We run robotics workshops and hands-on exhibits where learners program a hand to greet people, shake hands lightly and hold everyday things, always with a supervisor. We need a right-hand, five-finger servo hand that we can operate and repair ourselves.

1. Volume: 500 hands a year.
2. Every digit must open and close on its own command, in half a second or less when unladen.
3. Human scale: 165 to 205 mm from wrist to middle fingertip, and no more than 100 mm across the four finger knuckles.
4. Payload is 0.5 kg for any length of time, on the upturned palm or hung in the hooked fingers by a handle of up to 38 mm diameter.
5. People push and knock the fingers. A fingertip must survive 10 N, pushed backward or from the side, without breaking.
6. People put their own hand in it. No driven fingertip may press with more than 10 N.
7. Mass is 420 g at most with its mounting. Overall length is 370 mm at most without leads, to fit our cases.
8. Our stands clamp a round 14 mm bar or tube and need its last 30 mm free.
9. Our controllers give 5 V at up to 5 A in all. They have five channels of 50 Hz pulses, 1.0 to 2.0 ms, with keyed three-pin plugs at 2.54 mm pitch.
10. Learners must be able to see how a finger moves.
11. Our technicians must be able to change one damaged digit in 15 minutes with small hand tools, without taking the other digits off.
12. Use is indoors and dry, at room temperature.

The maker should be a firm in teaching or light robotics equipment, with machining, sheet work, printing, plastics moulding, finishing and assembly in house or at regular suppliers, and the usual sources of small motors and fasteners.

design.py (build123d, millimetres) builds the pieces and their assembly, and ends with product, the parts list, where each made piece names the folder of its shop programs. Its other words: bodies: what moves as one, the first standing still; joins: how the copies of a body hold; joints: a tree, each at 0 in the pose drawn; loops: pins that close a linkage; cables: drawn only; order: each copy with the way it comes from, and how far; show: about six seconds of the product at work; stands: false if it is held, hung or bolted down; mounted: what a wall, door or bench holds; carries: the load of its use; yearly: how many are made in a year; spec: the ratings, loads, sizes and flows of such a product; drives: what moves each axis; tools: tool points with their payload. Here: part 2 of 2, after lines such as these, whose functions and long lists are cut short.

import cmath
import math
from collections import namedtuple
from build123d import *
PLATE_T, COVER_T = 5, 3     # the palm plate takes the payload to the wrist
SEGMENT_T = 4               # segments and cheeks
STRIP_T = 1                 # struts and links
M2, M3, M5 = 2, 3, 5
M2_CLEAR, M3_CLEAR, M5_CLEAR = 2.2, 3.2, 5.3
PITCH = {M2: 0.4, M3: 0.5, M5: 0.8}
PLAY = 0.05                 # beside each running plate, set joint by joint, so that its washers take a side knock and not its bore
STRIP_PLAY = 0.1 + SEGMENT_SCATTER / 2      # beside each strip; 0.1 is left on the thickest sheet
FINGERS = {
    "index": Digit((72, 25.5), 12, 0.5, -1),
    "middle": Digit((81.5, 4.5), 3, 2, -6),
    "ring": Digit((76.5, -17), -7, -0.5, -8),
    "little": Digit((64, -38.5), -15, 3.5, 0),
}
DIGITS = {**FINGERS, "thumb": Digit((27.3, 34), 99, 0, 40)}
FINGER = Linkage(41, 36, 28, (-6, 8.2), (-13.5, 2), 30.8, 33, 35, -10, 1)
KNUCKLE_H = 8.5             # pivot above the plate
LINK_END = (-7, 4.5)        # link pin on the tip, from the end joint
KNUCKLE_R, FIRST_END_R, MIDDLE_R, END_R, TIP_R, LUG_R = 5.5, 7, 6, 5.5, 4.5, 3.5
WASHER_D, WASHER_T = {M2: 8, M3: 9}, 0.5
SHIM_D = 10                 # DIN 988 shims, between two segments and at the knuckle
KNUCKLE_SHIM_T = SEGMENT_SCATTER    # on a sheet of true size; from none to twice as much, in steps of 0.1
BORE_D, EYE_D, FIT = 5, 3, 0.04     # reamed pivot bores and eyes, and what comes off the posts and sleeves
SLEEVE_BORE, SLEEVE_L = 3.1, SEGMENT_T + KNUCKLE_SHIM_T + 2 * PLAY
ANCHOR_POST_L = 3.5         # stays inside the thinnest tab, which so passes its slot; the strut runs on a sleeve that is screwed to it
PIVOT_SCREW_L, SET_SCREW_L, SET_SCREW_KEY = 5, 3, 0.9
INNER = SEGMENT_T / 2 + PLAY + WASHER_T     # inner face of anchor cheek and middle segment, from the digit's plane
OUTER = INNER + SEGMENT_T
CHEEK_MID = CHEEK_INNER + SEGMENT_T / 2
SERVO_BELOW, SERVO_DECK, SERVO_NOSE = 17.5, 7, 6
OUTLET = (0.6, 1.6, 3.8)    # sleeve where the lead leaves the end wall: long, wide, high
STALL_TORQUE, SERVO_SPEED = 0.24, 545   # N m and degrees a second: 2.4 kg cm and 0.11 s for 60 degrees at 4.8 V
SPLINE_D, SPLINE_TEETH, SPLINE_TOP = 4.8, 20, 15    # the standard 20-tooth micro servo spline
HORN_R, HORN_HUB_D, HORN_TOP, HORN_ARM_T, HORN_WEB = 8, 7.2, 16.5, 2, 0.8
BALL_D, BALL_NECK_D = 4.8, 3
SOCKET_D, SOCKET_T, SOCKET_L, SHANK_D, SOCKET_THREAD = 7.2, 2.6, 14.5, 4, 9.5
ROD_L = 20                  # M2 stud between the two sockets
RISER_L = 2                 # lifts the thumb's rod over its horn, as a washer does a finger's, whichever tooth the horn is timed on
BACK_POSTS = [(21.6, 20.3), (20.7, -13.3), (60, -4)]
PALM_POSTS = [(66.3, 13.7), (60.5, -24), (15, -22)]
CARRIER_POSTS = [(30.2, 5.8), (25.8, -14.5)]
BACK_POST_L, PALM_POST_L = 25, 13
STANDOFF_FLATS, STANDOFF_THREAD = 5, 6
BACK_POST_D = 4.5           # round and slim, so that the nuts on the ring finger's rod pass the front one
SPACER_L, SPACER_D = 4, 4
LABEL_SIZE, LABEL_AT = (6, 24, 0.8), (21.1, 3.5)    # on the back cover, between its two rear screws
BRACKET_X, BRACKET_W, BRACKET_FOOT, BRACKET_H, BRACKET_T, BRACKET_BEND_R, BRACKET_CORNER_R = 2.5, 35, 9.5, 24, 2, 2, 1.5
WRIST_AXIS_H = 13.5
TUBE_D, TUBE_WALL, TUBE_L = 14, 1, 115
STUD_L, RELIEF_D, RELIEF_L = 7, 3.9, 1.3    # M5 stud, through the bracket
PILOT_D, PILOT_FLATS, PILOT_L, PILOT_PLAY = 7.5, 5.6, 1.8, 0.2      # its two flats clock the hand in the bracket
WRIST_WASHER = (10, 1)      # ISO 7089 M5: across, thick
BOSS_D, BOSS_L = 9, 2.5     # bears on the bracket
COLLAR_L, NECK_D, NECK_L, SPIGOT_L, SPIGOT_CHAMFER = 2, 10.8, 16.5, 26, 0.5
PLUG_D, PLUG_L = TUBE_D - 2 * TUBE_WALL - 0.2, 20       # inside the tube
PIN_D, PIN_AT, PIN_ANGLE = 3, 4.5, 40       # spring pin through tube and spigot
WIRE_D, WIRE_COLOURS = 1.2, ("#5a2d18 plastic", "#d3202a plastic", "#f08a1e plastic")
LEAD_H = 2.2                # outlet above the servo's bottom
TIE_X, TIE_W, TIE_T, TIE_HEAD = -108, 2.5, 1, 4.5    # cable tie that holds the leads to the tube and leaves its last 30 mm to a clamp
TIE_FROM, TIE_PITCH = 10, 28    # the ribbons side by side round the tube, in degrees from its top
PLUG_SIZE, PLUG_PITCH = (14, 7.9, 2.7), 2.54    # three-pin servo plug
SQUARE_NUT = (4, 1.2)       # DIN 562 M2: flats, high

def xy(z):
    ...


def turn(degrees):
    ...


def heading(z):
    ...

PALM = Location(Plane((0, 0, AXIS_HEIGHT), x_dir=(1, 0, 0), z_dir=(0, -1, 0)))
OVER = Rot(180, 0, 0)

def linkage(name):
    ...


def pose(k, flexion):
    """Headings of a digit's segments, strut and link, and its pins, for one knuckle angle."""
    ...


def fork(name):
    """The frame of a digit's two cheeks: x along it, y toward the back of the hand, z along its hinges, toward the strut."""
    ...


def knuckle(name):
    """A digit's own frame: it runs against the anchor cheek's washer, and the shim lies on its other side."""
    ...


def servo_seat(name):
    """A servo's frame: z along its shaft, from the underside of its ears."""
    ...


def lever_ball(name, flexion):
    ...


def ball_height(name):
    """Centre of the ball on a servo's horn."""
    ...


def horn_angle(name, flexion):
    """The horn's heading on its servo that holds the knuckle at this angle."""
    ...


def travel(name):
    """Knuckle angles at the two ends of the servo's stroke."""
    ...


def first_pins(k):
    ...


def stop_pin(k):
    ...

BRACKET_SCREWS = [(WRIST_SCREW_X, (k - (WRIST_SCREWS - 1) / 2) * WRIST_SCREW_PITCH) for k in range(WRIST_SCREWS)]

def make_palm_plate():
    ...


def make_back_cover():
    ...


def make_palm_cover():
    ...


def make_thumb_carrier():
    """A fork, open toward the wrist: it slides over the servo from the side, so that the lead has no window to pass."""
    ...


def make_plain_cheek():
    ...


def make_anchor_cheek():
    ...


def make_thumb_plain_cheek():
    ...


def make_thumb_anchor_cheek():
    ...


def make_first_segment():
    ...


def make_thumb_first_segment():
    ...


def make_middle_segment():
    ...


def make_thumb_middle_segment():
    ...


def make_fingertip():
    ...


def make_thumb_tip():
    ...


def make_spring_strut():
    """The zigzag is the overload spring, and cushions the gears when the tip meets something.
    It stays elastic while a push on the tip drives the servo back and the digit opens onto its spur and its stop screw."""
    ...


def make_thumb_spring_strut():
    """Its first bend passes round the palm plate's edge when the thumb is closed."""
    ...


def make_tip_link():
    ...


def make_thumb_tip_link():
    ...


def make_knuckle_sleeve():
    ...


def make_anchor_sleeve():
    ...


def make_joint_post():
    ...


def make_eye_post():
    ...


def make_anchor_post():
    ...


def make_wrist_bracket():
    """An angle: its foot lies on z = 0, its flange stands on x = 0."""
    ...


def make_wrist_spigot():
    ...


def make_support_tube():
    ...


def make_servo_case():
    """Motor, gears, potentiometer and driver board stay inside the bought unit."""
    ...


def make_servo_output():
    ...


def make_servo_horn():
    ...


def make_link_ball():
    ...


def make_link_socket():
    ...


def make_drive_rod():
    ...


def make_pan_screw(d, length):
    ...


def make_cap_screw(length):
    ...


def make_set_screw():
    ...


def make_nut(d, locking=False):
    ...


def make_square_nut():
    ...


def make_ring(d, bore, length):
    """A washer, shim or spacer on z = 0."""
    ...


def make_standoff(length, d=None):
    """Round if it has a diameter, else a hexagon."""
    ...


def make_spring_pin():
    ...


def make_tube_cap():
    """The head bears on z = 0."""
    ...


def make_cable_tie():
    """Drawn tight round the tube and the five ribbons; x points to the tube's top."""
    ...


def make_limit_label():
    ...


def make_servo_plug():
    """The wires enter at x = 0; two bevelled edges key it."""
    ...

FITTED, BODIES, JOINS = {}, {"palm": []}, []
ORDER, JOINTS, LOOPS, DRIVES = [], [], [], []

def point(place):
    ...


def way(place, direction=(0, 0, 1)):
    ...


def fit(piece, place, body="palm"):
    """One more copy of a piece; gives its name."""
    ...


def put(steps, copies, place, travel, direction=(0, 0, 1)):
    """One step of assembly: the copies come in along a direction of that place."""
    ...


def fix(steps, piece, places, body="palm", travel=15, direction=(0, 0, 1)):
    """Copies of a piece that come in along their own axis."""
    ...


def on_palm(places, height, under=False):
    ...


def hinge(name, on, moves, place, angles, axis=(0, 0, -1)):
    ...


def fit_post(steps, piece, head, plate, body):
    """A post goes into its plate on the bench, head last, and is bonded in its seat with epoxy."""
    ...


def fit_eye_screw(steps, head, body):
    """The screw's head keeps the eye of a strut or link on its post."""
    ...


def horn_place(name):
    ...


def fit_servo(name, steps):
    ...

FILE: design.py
def fit_digit(name):
    """Builds a digit aside, stands it on the palm plate and couples it to its servo."""
    k, now, base, steps = linkage(name), DIGITS[name].flexion, knuckle(name), []
    p, half, own = pose(k, now), SEGMENT_T / 2, name == "thumb"
    first, middle, tip, strut, link, rod, horn = (f"{name} {part}" for part in ("first", "middle", "tip", "strut", "link", "rod", "horn"))
    at_first, at_middle, at_tip, at_strut, at_link = (base * Pos(*xy(pin)) * Rot(0, 0, angle) for pin, angle in (
        (0j, p.first), (p.pip, p.middle), (p.dip, p.tip), (p.anchor, p.strut), (p.root, p.link)))
    lever, root = (at_first * Pos(*pin) for pin in first_pins(k))
    link_posts = [(root * Pos(0, 0, half) * OVER, first), (at_tip * Pos(*LINK_END, half) * OVER, tip)]
    tail_post, anchor_post = at_middle * Pos(*k.tail, INNER), base * Pos(*xy(p.anchor), INNER)

    # first segment and tip, each with its two posts and a shim
    for pivot, (link_post, body), piece, place in zip((at_middle, at_tip), link_posts, (
            "Thumb first segment" if own else "First segment", "Thumb tip" if own else "Fingertip"), (at_first, at_tip)):
        plate = fit(piece, place * Pos(0, 0, -half), body)
        ORDER.append({"group": body, "steps": [{"put": [plate]}]})
        fit_post(ORDER[-1]["steps"], "Eye post", link_post, plate, body)
        fit_post(ORDER[-1]["steps"], "Joint post", pivot * Pos(0, 0, -half), plate, body)
        fix(ORDER[-1]["steps"], "Joint shim", [pivot * Pos(0, 0, half)], body, 8)

    # the middle segment runs on their joint posts; a cap head stops the finger when it is bent back, well short of the strut's dead centre
    plate = fit("Thumb middle segment" if own else "Middle segment", at_middle * Pos(0, 0, INNER), middle)
    steps.append({"put": [plate]})
    fit_post(steps, "Eye post", tail_post, plate, middle)
    fix(steps, "Cap screw M2x5", [at_middle * Pos(*stop_pin(k), INNER) * OVER], middle)
    for pivot, body in ((at_middle, first), (at_tip, tip)):
        put(steps, [f"@{body}"], pivot, 10, (0, 0, -1))
        fix(steps, "Joint washer", [pivot * Pos(0, 0, OUTER + PLAY)], body, 5)
        # the screw is run in until the joint binds and backed off a quarter turn; then the set screw is tightened on its tip
        head = pivot * Pos(0, 0, OUTER + PLAY + WASHER_T)
        fix(steps, "Screw M2x5", [head], body)
        fix(steps, "Set screw M2x3", [head * Pos(0, 0, -PIVOT_SCREW_L - SET_SCREW_L) * OVER], body, 8)
    fix(steps, "Thumb tip link" if own else "Tip link", [at_link * Pos(0, 0, -half - STRIP_PLAY - STRIP_T)], link, 8, (0, 0, -1))
    for link_post, body in link_posts:
        fit_eye_screw(steps, link_post, body)

    # knuckle: the screw draws cheeks, washers and sleeve tight, and the first segment runs on the sleeve, shimmed to 0.1 mm of side play
    between = fork(name)
    upright = between if k.side > 0 else between * OVER
    fix(steps, "Knuckle sleeve", [between * Pos(0, 0, -SLEEVE_L / 2)], travel=8)
    fix(steps, "Knuckle shim", [between * OVER * Pos(0, 0, SLEEVE_L / 2 - KNUCKLE_SHIM_T)], travel=5)
    for side, piece in ((1, "Thumb anchor cheek" if own else "Anchor cheek"), (-1, "Thumb plain cheek" if own else "Plain cheek")):
        outward = between if side > 0 else between * OVER
        fix(steps, "Knuckle washer", [outward * Pos(0, 0, SLEEVE_L / 2)], travel=5)
        plate = fit(piece, upright * Pos(0, 0, k.side * side * CHEEK_MID - half))
        if side > 0:
            ORDER.append({"group": f"{name} anchor", "steps": [{"put": [plate]}]})
            fit_post(ORDER[-1]["steps"], "Anchor post", anchor_post, plate, "palm")
        put(steps, [f"@{name} anchor" if side > 0 else plate], outward, 10)
    fix(steps, "Screw M3x18", [between * Pos(0, 0, CHEEK_MID + half)], travel=22)
    fix(steps, "Lock nut M3", [between * OVER * Pos(0, 0, CHEEK_MID + half)], travel=8)

    # the digit stands on the plate and the strut follows; with the cheek screws, the anchor's screw and sleeve and the horn's screw out, it lifts off whole
    ORDER.append({"group": name, "steps": steps})
    put(ORDER, [f"@{name}"], upright, 40, (0, 1, 0))
    fix(ORDER, "Screw M2x10", [upright * Pos(0, -KNUCKLE_H - PLATE_T, side * CHEEK_MID) * Rot(90, 0, 0) for side in (1, -1)])
    fix(ORDER, "Anchor sleeve", [anchor_post * Pos(0, 0, ANCHOR_POST_L)], travel=4)
    fix(ORDER, "Thumb spring strut" if own else "Spring strut", [at_strut * Pos(0, 0, OUTER + STRIP_PLAY)], strut, 5)
    fit_eye_screw(ORDER, anchor_post, "palm")
    fit_eye_screw(ORDER, tail_post, middle)

    # drive rod: two ball links, locked by nuts a quarter turn apart on a stud; one is bolted to the horn, the other to the lever
    seat, shaft, rod_steps = servo_seat(name), horn_place(name), []
    at_horn = shaft * Pos(HORN_R, 0, ball_height(name))
    at_lever = lever_ball(name, now) * OVER
    along = (at_lever.position - at_horn.position).normalized()
    middle_of_rod = Location(Plane((at_horn.position + at_lever.position) / 2, z_dir=along))
    rod_steps.append({"put": [fit("Drive rod", middle_of_rod * Pos(0, 0, ROD_L / 2), rod)]})
    for ball, body, inward in ((at_horn, horn, along), (at_lever, first, -along)):
        pin = Vector(way(ball))
        socket = Location(Plane(ball.position, x_dir=inward, z_dir=pin - inward * pin.dot(inward)))
        fix(rod_steps, "Nut M2", [socket * Pos(SOCKET_L, 0) * Rot(0, 90, 0)], rod, 12, (0, 0, -1))
        put(rod_steps, [fit("Link socket", socket, rod), fit("Link ball", ball, body)], socket, 12, (-1, 0, 0))
    fix(rod_steps, "Ball riser" if own else "Ball washer", [shaft * Pos(HORN_R, 0, HORN_TOP)], horn, 8, (0, 0, -1))
    fix(rod_steps, "Servo horn", [shaft], horn, 10, (0, 0, -1))
    fix(rod_steps, "Screw M2x12" if own else "Screw M2x10", [at_horn * Pos(0, 0, BALL_D / 2)], horn)
    fix(rod_steps, "Lock nut M2", [shaft * Pos(HORN_R, 0, HORN_TOP - HORN_ARM_T) * OVER], horn, 6)
    ORDER.append({"group": rod, "steps": rod_steps})

    # timing: the servo is powered and held at its pulse for this pose, and the horn goes on at the nearest tooth, 9 degrees off at most;
    # the free ball link takes that up (1.3 mm, in half turns of 0.2 mm) before it is bolted to the lever and its nut is locked
    put(ORDER, [f"@{rod}"], shaft, 15)
    fix(ORDER, "Screw M2x5", [shaft * Pos(0, 0, SPLINE_TOP + HORN_WEB)], horn, 10)
    fix(ORDER, "Screw M2x12", [lever * Pos(0, 0, half)], first)
    fix(ORDER, "Lock nut M2", [at_lever * Pos(0, 0, BALL_D / 2)], first, 5)

    opened, closed = travel(name)
    stroke = [opened + n * (closed - opened) / 14 for n in range(15)]
    poses = [pose(k, f) for f in stroke]
    hinge(f"{name} servo", "palm", horn, seat, [k.side * (horn_angle(name, now) - horn_angle(name, f)) for f in stroke], (0, 0, -k.side))
    hinge(f"{name} knuckle", "palm", first, base, [f - now for f in stroke])
    hinge(f"{name} middle joint", first, middle, at_middle, [p.middle - p.first - q.middle + q.first for q in poses])
    hinge(f"{name} end joint", middle, tip, at_tip, [p.tip - p.middle - q.tip + q.middle for q in poses])
    hinge(f"{name} strut pin", "palm", strut, at_strut, [p.strut - q.strut for q in poses])
    hinge(f"{name} link pin", first, link, at_link, [(p.link - p.first - q.link + q.first + 180) % 360 - 180 for q in poses])
    # the ball turns all round in its socket; the range is what the linkage can use
    JOINTS.append({"name": f"{name} rod ball", "type": "ball", "on": horn, "moves": rod, "at": point(at_horn), "axis": way(at_horn),
                   "range": {"tilt": [-15, 15], "lean": [-15, 15], "turn": [-110, 110]}})
    LOOPS.extend([{"between": [rod, first], "type": "ball", "at": point(at_lever), "axis": way(base)},
                  {"between": [strut, middle], "at": point(at_middle * Pos(*k.tail, OUTER)), "axis": way(base)},
                  {"between": [link, tip], "at": point(at_tip * Pos(*LINK_END, -half)), "axis": way(base)}])


ORDER.append({"put": [fit("Palm plate", PALM * Pos(0, 0, -PLATE_T))]})
fix(ORDER, "Wrist bracket", on_palm([(BRACKET_X, 0)], 0))
fix(ORDER, "Screw M2x10", on_palm(BRACKET_SCREWS, BRACKET_T), travel=30)
fix(ORDER, "Nut M2", on_palm(BRACKET_SCREWS, -PLATE_T, True))
# the wrist goes on while the plate is bare, so that a socket reaches its nut along the axis
WRIST = PALM * Pos(BRACKET_X - BOSS_L, 0, WRIST_AXIS_H) * Rot(0, 90, 0)
TUBE = WRIST * Pos(0, 0, -SPIGOT_L) * Rot(0, 0, PIN_ANGLE)
ORDER.append({"group": "wrist", "steps": [{"put": [fit("Wrist spigot", WRIST)]}]})
fix(ORDER[-1]["steps"], "Support tube", [TUBE], travel=PLUG_L + 5, direction=(0, 0, -1))
fix(ORDER[-1]["steps"], "Spring pin", [TUBE * Pos(0, 0, -PIN_AT) * Rot(0, -90, 0)], travel=TUBE_D + 4)
fix(ORDER[-1]["steps"], "Tube cap", [TUBE * Pos(0, 0, -TUBE_L) * OVER])
put(ORDER, ["@wrist"], WRIST, STUD_L + 2, (0, 0, -1))
fix(ORDER, "Wrist washer", [WRIST * Pos(0, 0, BOSS_L + BRACKET_T)], travel=STUD_L)
fix(ORDER, "Wrist nut", [WRIST * Pos(0, 0, BOSS_L + BRACKET_T + WRIST_WASHER[1])], travel=STUD_L)
for digit_name in FINGERS:
    fit_servo(digit_name, ORDER)
fix(ORDER, "Back standoff", on_palm(BACK_POSTS, 0))
fix(ORDER, "Screw M3x10", on_palm(BACK_POSTS, -PLATE_T, True))
fix(ORDER, "Palm standoff", on_palm(PALM_POSTS, -PLATE_T, True))
fix(ORDER, "Screw M3x10", on_palm(PALM_POSTS, 0))
# the thumb's servo is screwed to its carrier aside; the carrier's screws stand through the plate first, and pilot its spacers
ORDER.append({"group": "thumb servo", "steps": []})
fit_servo("thumb", ORDER[-1]["steps"])
fix(ORDER, "Screw M2x12", on_palm(CARRIER_POSTS, 0), travel=20)
fix(ORDER, "Carrier spacer", on_palm(CARRIER_POSTS, -PLATE_T, True))
put(ORDER, ["@thumb servo"], servo_seat("thumb"), 40)
for digit_name in DIGITS:
    fit_digit(digit_name)
fix(ORDER, "Palm cover", on_palm([(0, 0)], -PLATE_T - PALM_POST_L - COVER_T), travel=20, direction=(0, 0, -1))
fix(ORDER, "Screw M3x8", on_palm(PALM_POSTS, -PLATE_T - PALM_POST_L - COVER_T, True))
fix(ORDER, "Back cover", on_palm([(0, 0)], BACK_POST_L))
fix(ORDER, "Screw M3x8", on_palm(BACK_POSTS, BACK_POST_L + COVER_T))
# palm down, the back cover faces up and shows the limit
JOINS.append([*fix(ORDER, "Limit label", on_palm([LABEL_AT], BACK_POST_L + COVER_T)), "Back cover-1", "glue"])
# pin and cap are drawn as squeezed; free, the pin is 3.3 to 3.5 across and the cap's ribs 12.6
JOINS += [["Spring pin-1", "Wrist spigot-1", "press"], ["Spring pin-1", "Support tube-1", "press"], ["Tube cap-1", "Support tube-1", "press"]]

# ---------------------------------------------------------------- leads
# Each lead is a ribbon of three wires through (x, y, height, roll); roll 0 lies flat to the palm, 90 stands on edge.
LANE = LEAD_H - SERVO_BELOW
LEADS = {
    "index": [(27.4, 16, LANE, 90), (26.3, 14.4, LANE, 90), (26, 11.2, LANE, 90), (27.4, 2.7, LANE, 90), (29.2, -5.6, LANE, 90), (29.1, -10.4, LANE, 90),
              (26.2, -13.2, LANE, 90), (18, -15.4, LANE, 90), (11.7, -17.8, LANE, 90), (7, -22.5, -13, 90), (0, -27, -9, 60), (-10, -27.5, -6, 30),
              (-24, -24, -4, 10), (-44, -22, -1.5, 30), (-62, -14, 0, 10), (-76, -1, 2, -20), (-88, 9.5, 6, -60), (-97, 9, 10.8, -80)],
    "middle": [(34.8, 3, LANE, 90), (32.3, -0.5, LANE, 90), (30.9, -6, LANE, 90), (30.3, -11, LANE, 90), (26.8, -14.4, LANE, 90), (18.4, -16.7, LANE, 90),
               (12.5, -19, LANE, 90), (8.3, -23.6, -15, 90), (2, -29.5, -14, 90), (-10, -31, -12.5, 90), (-30, -25, -10.5, 90), (-50, -14, -8, 70),
               (-63, -14.5, -5, 40), (-77, -7, -2.5, 10), (-89, 3, 2.5, -30), (-98, 6.4, 7.4, -50)],
    "ring": [(31.7, -12.8, LANE, 90), (29.6, -13.9, LANE, 90), (27.7, -15.9, LANE, 90), (23.3, -18, LANE, 90), (19.8, -21.2, LANE, 90), (17.2, -24.9, LANE, 90),
             (9, -32, -15, 80), (-8, -36, -11, 30), (-28, -31, -7, 0), (-48, -22.5, -6, 0), (-68, -14, -9.5, 0), (-84, -5, -5, -10), (-97, 2.2, 4.2, -20)],
    "little": [(20.7, -23.9, LANE, 90), (18.9, -25.1, LANE, 90), (16.7, -28, LANE, 90), (9, -35, -16, 90), (-12, -41, -12, 70), (-34, -35, -5, 70),
               (-52, -24, 4, 80), (-68, -16, 5, 70), (-82, -9, 3, 40), (-95, -2.4, 4.5, 10)],
    "thumb": [(23.2, -9.8, 3.5, -90), (24.4, -13.7, 4.7, -90), (22.9, -16.9, 6, -90), (20.5, -17.9, 7.1, -80), (14.1, -16.3, 8.6, -50), (9, -16.8, 10, -20),
              (2.5, -21.5, 11, 0), (-14, -21.5, 13, 0), (-38, -21, 14, 0), (-60, -19, 13, 0), (-75, -16, 11, 0), (-91, -9.5, 7.5, 20)],
}
# Beyond the tie the leads fan out (x, radius, degrees further round, share of the plugs' spread) and hang (x, y, share, roll)
FAN = [(-11, 8.3, 2, 0.03), (-24, 11, 22, 0.2)]
DRAPE = [(-36, -25, 0.6, 20), (-42, -58, 1, 80)]
PLUG_RUN, PLUG_SPREAD = 62, 10
CABLES = []


def fit_lead(name, number):
    seat, route = servo_seat(name), LEADS[name]
    start, leaves, across = seat * Pos(-SERVO_NOSE - OUTLET[0], 0, LANE), way(seat, (-1, 0, 0)), way(seat)
    angle, aside = TIE_FROM + number * TIE_PITCH, (len(DIGITS) - 1 - number) * PLUG_SPREAD
    on_tube = (TUBE_D + WIRE_D + 0.1) / 2 * turn(angle)
    tied = [(TIE_X + k * 1.5 * TIE_W, on_tube.real, WRIST_AXIS_H - on_tube.imag, angle - 90) for k in (1, 0, -1)]
    fanned = [(TIE_X + x, (radius + aside * share) * turn(angle + further)) for x, radius, further, share in FAN]
    route = [*route, *tied, *((x, at.real, WRIST_AXIS_H - at.imag, heading(at) - 90) for x, at in fanned),
             *((TIE_X + x, y, -aside * share, roll) for x, y, share, roll in DRAPE)]
    plug = Pos(TIE_X - PLUG_RUN, aside, PLUG_SIZE[2] / 2) * Rot(0, 0, 180)
    line = [start.position, *((PALM * Pos(*p[:3])).position for p in route), plug.position]
    normal, stations = Vector(way(PALM)), [(line[0], Vector(leaves), Vector(across) * WIRE_D)]
    for before, here, after, (*_, roll) in zip(line, line[1:], line[2:], route):
        tangent = ((here - before).normalized() + (after - here).normalized()).normalized()
        flat = normal.cross(tangent).normalized()
        stations.append((here, tangent, (flat * turn(roll).real + tangent.cross(flat) * turn(roll).imag) * WIRE_D))
    stations.append((line[-1], Vector(way(plug, (1, 0, 0))), Vector(way(plug, (0, 1, 0))) * PLUG_PITCH))
    for lane, colour in zip((-1, 0, 1), WIRE_COLOURS):
        through = [["palm", [round(v, 2) for v in p + side * lane], [round(v, 3) for v in t]] for p, t, side in stations]
        CABLES.append({"d": WIRE_D, "finish": colour, "through": through})
    fix(ORDER, "Servo plug", [plug], direction=(1, 0, 0))


for lead_number, digit_name in enumerate(DIGITS):
    fit_lead(digit_name, lead_number)
ORDER.append({"put": [fit("Cable tie", PALM * Location(Plane((TIE_X, 0, WRIST_AXIS_H), x_dir=(0, 1, 0), z_dir=(-1, 0, 0))))], "in_place": "tied"})
JOINS.append(["Cable tie-1", "Support tube-1", "tie"])


def copies(piece, shape):
    return [place * shape for place in FITTED[piece]]


if __name__ == "__main__":
    assembly = Compound(children=[
        *copies("Palm plate", make_palm_plate()),  # Palm plate
        *copies("Back cover", make_back_cover()),  # Back cover
        *copies("Palm cover", make_palm_cover()),  # Palm cover
        *copies("Thumb carrier", make_thumb_carrier()),  # Thumb carrier
        *copies("Plain cheek", make_plain_cheek()),  # Plain cheek
        *copies("Anchor cheek", make_anchor_cheek()),  # Anchor cheek
        *copies("Thumb plain cheek", make_thumb_plain_cheek()),  # Thumb plain cheek
        *copies("Thumb anchor cheek", make_thumb_anchor_cheek()),  # Thumb anchor cheek
        *copies("First segment", make_first_segment()),  # First segment
        *copies("Middle segment", make_middle_segment()),  # Middle segment
        *copies("Fingertip", make_fingertip()),  # Fingertip
        *copies("Spring strut", make_spring_strut()),  # Spring strut
        *copies("Tip link", make_tip_link()),  # Tip link
        *copies("Thumb first segment", make_thumb_first_segment()),  # Thumb first segment
        *copies("Thumb middle segment", make_thumb_middle_segment()),  # Thumb middle segment
        *copies("Thumb tip", make_thumb_tip()),  # Thumb tip
        *copies("Thumb spring strut", make_thumb_spring_strut()),  # Thumb spring strut
        *copies("Thumb tip link", make_thumb_tip_link()),  # Thumb tip link
        *copies("Knuckle sleeve", make_knuckle_sleeve()),  # Knuckle sleeve
        *copies("Joint post", make_joint_post()),  # Joint post
        *copies("Eye post", make_eye_post()),  # Eye post
        *copies("Anchor post", make_anchor_post()),  # Anchor post
        *copies("Anchor sleeve", make_anchor_sleeve()),  # Anchor sleeve
        *copies("Wrist bracket", make_wrist_bracket()),  # Wrist bracket
        *copies("Wrist spigot", make_wrist_spigot()),  # Wrist spigot
        *copies("Support tube", make_support_tube()),  # Support tube
        *copies("Servo case", make_servo_case()),  # Servo case
        *copies("Servo output", make_servo_output()),  # Servo output
        *copies("Servo horn", make_servo_horn()),  # Servo horn
        *copies("Servo plug", make_servo_plug()),  # Servo plug
        *copies("Link socket", make_link_socket()),  # Link socket
        *copies("Link ball", make_link_ball()),  # Link ball
        *copies("Drive rod", make_drive_rod()),  # Drive rod
        *copies("Back standoff", make_standoff(BACK_POST_L, BACK_POST_D)),  # Back standoff
        *copies("Palm standoff", make_standoff(PALM_POST_L)),  # Palm standoff
        *copies("Carrier spacer", make_ring(SPACER_D, M2_CLEAR, SPACER_L)),  # Carrier spacer
        *copies("Ball riser", make_ring(SPACER_D, M2_CLEAR, RISER_L)),  # Ball riser
        *copies("Ball washer", make_ring(SPACER_D, M2_CLEAR, WASHER_T)),  # Ball washer
        *copies("Screw M2x5", make_pan_screw(M2, PIVOT_SCREW_L)),  # Screw M2x5
        *copies("Screw M2x10", make_pan_screw(M2, 10)),  # Screw M2x10
        *copies("Screw M2x12", make_pan_screw(M2, 12)),  # Screw M2x12
        *copies("Screw M3x8", make_pan_screw(M3, 8)),  # Screw M3x8
        *copies("Screw M3x10", make_pan_screw(M3, 10)),  # Screw M3x10
        *copies("Screw M3x18", make_pan_screw(M3, 18)),  # Screw M3x18
        *copies("Cap screw M2x5", make_cap_screw(5)),  # Cap screw M2x5
        *copies("Set screw M2x3", make_set_screw()),  # Set screw M2x3
        *copies("Nut M2", make_nut(M2)),  # Nut M2
        *copies("Square nut M2", make_square_nut()),  # Square nut M2
        *copies("Lock nut M2", make_nut(M2, True)),  # Lock nut M2
        *copies("Lock nut M3", make_nut(M3, True)),  # Lock nut M3
        *copies("Wrist nut", make_nut(M5)),  # Wrist nut
        *copies("Wrist washer", make_ring(WRIST_WASHER[0], M5_CLEAR, WRIST_WASHER[1])),  # Wrist washer
        *copies("Joint washer", make_ring(WASHER_D[M2], M2_CLEAR, WASHER_T)),  # Joint washer
        *copies("Joint shim", make_ring(SHIM_D, BORE_D, WASHER_T)),  # Joint shim
        *copies("Knuckle shim", make_ring(SHIM_D, BORE_D, KNUCKLE_SHIM_T)),  # Knuckle shim
        *copies("Knuckle washer", make_ring(WASHER_D[M3], M3_CLEAR, WASHER_T)),  # Knuckle washer
        *copies("Spring pin", make_spring_pin()),  # Spring pin
        *copies("Tube cap", make_tube_cap()),  # Tube cap
        *copies("Cable tie", make_cable_tie()),  # Cable tie
        *copies("Limit label", make_limit_label()),  # Limit label
    ])


def made(material, finish, *pieces):
    return {piece: {"folder": piece.lower().replace(" ", "_"), "material": material, "finish": finish} for piece in pieces}


def thread(male, d, start, end):
    return {"male": male, "d": d, "pitch": PITCH[d], "from": list(start), "to": list(end)}


def grip(**share):
    ranges = {joint["name"]: joint["range"] for joint in JOINTS}
    return {f"{name} servo": round(ranges[f"{name} servo"][0] * (1 - part) + ranges[f"{name} servo"][1] * part, 1) for name, part in share.items()}


SERVO = "digital metal-gear micro servo 23 x 12.2 x 29, 4.8-6 V, 2.4 kg cm, with stall protection"
BALL_LINK = "ball link M2 with 4.8 mm ball"
PAYLOAD, GRASP_CENTRE = 0.5, (82, -5, -35)      # kg, and the middle of a 38 mm bar in the hooked fingers

product = {
    "name": "Five-finger servo hand",
    "yearly": 500,
    "pieces": {
        # the acrylic is annealed at 80 C after cutting and drilling, against crazing, and the polycarbonate at 120 C after milling and drilling
        **made("acrylic", "black plastic", "Back cover", "Palm cover"),
        **made("polycarbonate", "black plastic", "Plain cheek", "Anchor cheek", "First segment", "Middle segment", "Fingertip",
               "Thumb plain cheek", "Thumb anchor cheek", "Thumb first segment", "Thumb middle segment", "Thumb tip"),
        # the strip is full hard (yield 965 MPa or more); it is stress relieved at 400 C after cutting, and its edges are tumbled round
        **made("stainless spring steel 301", "stainless steel", "Spring strut", "Thumb spring strut", "Tip link", "Thumb tip link"),
        **made("brass C360", "nickel", "Knuckle sleeve"),
        **made("free-cutting steel 11SMnPb30", "blackened steel", "Joint post", "Eye post", "Anchor post", "Anchor sleeve"),
        **made("mild steel S235", "black paint", "Support tube"),
        **made("aluminium 5052-H32", "black anodised", "Palm plate", "Wrist bracket", "Thumb carrier"),
        "Wrist spigot": {"folder": "wrist_spigot", "material": "free-cutting steel 11SMnPb30", "finish": "chrome",
                         "threads": [thread(True, M5, (0, 0, BOSS_L + STUD_L), (0, 0, BOSS_L + PILOT_L + RELIEF_L))]},
        "Servo case": {"bought": SERVO, "material": "ABS", "finish": "black plastic", "grams": 13},
        "Servo output": {"bought": SERVO, "material": "brass C360", "finish": "brass", "grams": 1,
                         "threads": [thread(False, M2, (0, 0, SPLINE_TOP), (0, 0, SPLINE_TOP - 6))]},
        "Servo horn": {"bought": "single-arm horn for a 20-tooth micro servo spline", "material": "PA6-GF30", "finish": "white plastic", "grams": 0.25},
        "Servo plug": {"bought": "servo plug, 3 pins at 2.54 mm, keyed, 3 A", "material": "PA6", "finish": "black plastic", "grams": 0.5},
        "Link socket": {"bought": BALL_LINK, "material": "PA6", "finish": "black plastic", "grams": 0.25,
                        "threads": [thread(False, M2, (SOCKET_L, 0, 0), (SOCKET_L - SOCKET_THREAD, 0, 0))]},
        "Link ball": {"bought": BALL_LINK, "material": "brass C360", "finish": "nickel", "grams": 0.35},
        "Drive rod": {"bought": f"ROD M2x{ROD_L}"},
        **{piece: {"bought": f"{shape} standoff M3 x {length}, tapped at both ends, {size}", "material": "brass C360", "finish": "black paint", "grams": grams,
                   "threads": [thread(False, M3, (0, 0, 0), (0, 0, STANDOFF_THREAD)), thread(False, M3, (0, 0, length), (0, 0, length - STANDOFF_THREAD))]}
           for piece, shape, size, length, grams in (("Back standoff", "round", f"{BACK_POST_D} across", BACK_POST_L, 2.7),
                                                     ("Palm standoff", "hexagon", f"{STANDOFF_FLATS} across flats", PALM_POST_L, 1.7))},
        "Carrier spacer": {"bought": "round spacer for M2, 4 x 4", "material": "brass C360", "finish": "nickel", "grams": 0.3},
        "Ball riser": {"bought": "round spacer for M2, 4 x 2", "material": "brass C360", "finish": "nickel", "grams": 0.15},
        "Ball washer": {"bought": "flat washer M2 x 4 x 0.5", "material": "stainless steel 304", "finish": "stainless steel", "grams": 0.03},
        # Torques: M2 into a post or the carrier 0.1 N m, set screws 0.04; whatever bears on a plate or a cover is only snugged, M2 to 0.04 and M3 to 0.12 N m
        # (0.07 into a round standoff); every screw and nut without a nylon insert takes a thread locker that is safe on acrylic and polycarbonate
        **{piece: {"bought": piece.replace("Screw", "ISO7045")} for piece in FITTED if piece.startswith("Screw M")},
        **{piece: {"bought": piece.replace("Cap screw", "ISO4762"), "finish": "zinc steel"} for piece in FITTED if piece.startswith("Cap screw")},
        "Set screw M2x3": {"bought": f"ISO4026 M2x{SET_SCREW_L}", "finish": "blackened steel"},
        "Nut M2": {"bought": "ISO4032 M2"},
        "Square nut M2": {"bought": "square nut DIN 562 M2", "material": "mild steel S235", "finish": "zinc steel", "grams": 0.12,
                          "threads": [thread(False, M2, (0, 0, 0), (0, 0, SQUARE_NUT[1]))]},
        "Lock nut M2": {"bought": "ISO10511 M2"},
        "Lock nut M3": {"bought": "ISO10511 M3"},
        "Wrist nut": {"bought": "ISO4035 M5", "finish": "blackened steel"},     # tightened to 1.8 N m
        "Wrist washer": {"bought": "ISO7089 M5", "finish": "blackened steel"},
        "Joint shim": {"bought": "shim ring DIN 988 5 x 10 x 0.5", "material": "stainless steel 304", "finish": "stainless steel", "grams": 0.23},
        "Knuckle shim": {"bought": "shim ring DIN 988 5 x 10 x 0.3, from a set of 0.1, 0.2 and 0.3", "material": "stainless steel 304",
                         "finish": "stainless steel", "grams": 0.14},
        "Joint washer": {"bought": "flat washer M2 x 8 x 0.5", "material": "stainless steel 304", "finish": "stainless steel", "grams": 0.18},
        "Knuckle washer": {"bought": "flat washer M3 x 9 x 0.5", "material": "stainless steel 304", "finish": "stainless steel", "grams": 0.22},
        "Spring pin": {"bought": "slotted spring pin ISO 8752 3 x 14", "material": "spring steel", "finish": "blackened steel", "grams": 0.5},
        "Tube cap": {"bought": "ribbed insert for round tube 14 x 1", "material": "HDPE", "finish": "black plastic", "grams": 0.7},
        "Cable tie": {"bought": "cable tie 2.5 x 100, cut flush", "material": "PA6", "finish": "black plastic", "grams": 0.2},
        "Limit label": {"bought": "self-adhesive engraved label 24 x 6 x 0.8, PALM DOWN MAX 0.2 kg", "material": "acrylic", "finish": "white plastic",
                        "grams": 0.14},
    },
    "bodies": BODIES,
    "joins": JOINS,
    "joints": JOINTS,
    "loops": LOOPS,
    "drives": DRIVES,
    # The payload is carried for any length of time on the upturned palm, or in the hooked fingers, where a handle of up to 38 mm lies on the four
    # middle segments at 35 degrees of knuckle and asks 0.05 to 0.07 N m of each servo.
    # Palm down it lies on the fingertips and asks 0.10 to 0.18 N m: that is a lift of 5 s, and 0.2 kg can be held so. A pinch by friction holds 0.15 kg.
    # At stall a fingertip presses with 1.1 N wide open and 2.4 N at 35 degrees.
    "tools": [{"on": "Palm cover-1", "at": point(PALM * Pos(*GRASP_CENTRE)), "payload_kg": PAYLOAD},
              *({"on": f"Middle segment-{n + 1}", "at": point(place * Pos(FINGER.middle / 2, -END_R, SEGMENT_T / 2)), "payload_kg": PAYLOAD / len(FINGERS)}
                for n, place in enumerate(FITTED["Middle segment"]))],
    "carries": [{"on": ["Palm cover-1"], "newtons": 10 * PAYLOAD}],

    # Supply: one rail, 5 V (4.8 to 6 V) at 5 A, from the buyer's servo controller, which is no part of the hand; its switch cuts the drives, behind a 5 A fuse.
    # Five servos that start or stall together draw 3.7 A (4.4 A at 6 V), and 1.25 A while they hold.
    # Each servo has its own driver, potentiometer and stall protection inside: after 5 s over 0.3 A it falls back to 0.25 A and 0.08 N m (0.4 W),
    # and keeps its grip until it is commanded away. That, and not the strut, saves a motor that closes on a rigid object
    # Each has one lead to its own channel of the controller: brown ground, red +5 V, orange 50 Hz pulse of 1.0 to 2.0 ms;
    # 26 AWG wire and a 3 A plug for 0.7 A at stall (0.9 A at 6 V).
    # Leads in order: index, middle, ring, little, thumb.
    "cables": CABLES,
    "order": ORDER,
    "show": [{"move": grip(**dict.fromkeys(DIGITS, 0.02)), "seconds": 0.7},
             {"move": grip(thumb=0.9), "seconds": 0.6},
             {"move": grip(**dict.fromkeys(FINGERS, 0.95)), "seconds": 1.2},
             {"move": grip(index=0.02), "seconds": 0.7},
             {"move": grip(middle=0.02), "seconds": 0.7},
             {"move": grip(middle=0.95, little=0.02, thumb=0.02), "seconds": 1},
             {"move": {f"{name} servo": 0 for name in DIGITS}, "seconds": 1.1}],
    "stands": False,
    "mounted": ["Support tube-1"],      # clamped in the user's stand or arm
    "spec": {"grams": 399, "volts": 5, "watts": 25,
             # N mm at each knuckle for its share of the payload, and what a servo gives for the moment of a stroke
             "work": [{"drive": f"{name} servo", "by": "motor", "out": f"{name} knuckle", "travel": 70, "newtons": 110, "rated": 1000 * STALL_TORQUE}
                      for name in DIGITS],
             # N that a fingertip bears unbroken, pushed back (the finger opens onto its stops) and knocked from the side
             "loads": [{"on": "Fingertip-2", "newtons": 10, "way": way(PALM)}, {"on": "Fingertip-2", "newtons": 10, "way": [0, 0, -1]}]},
}
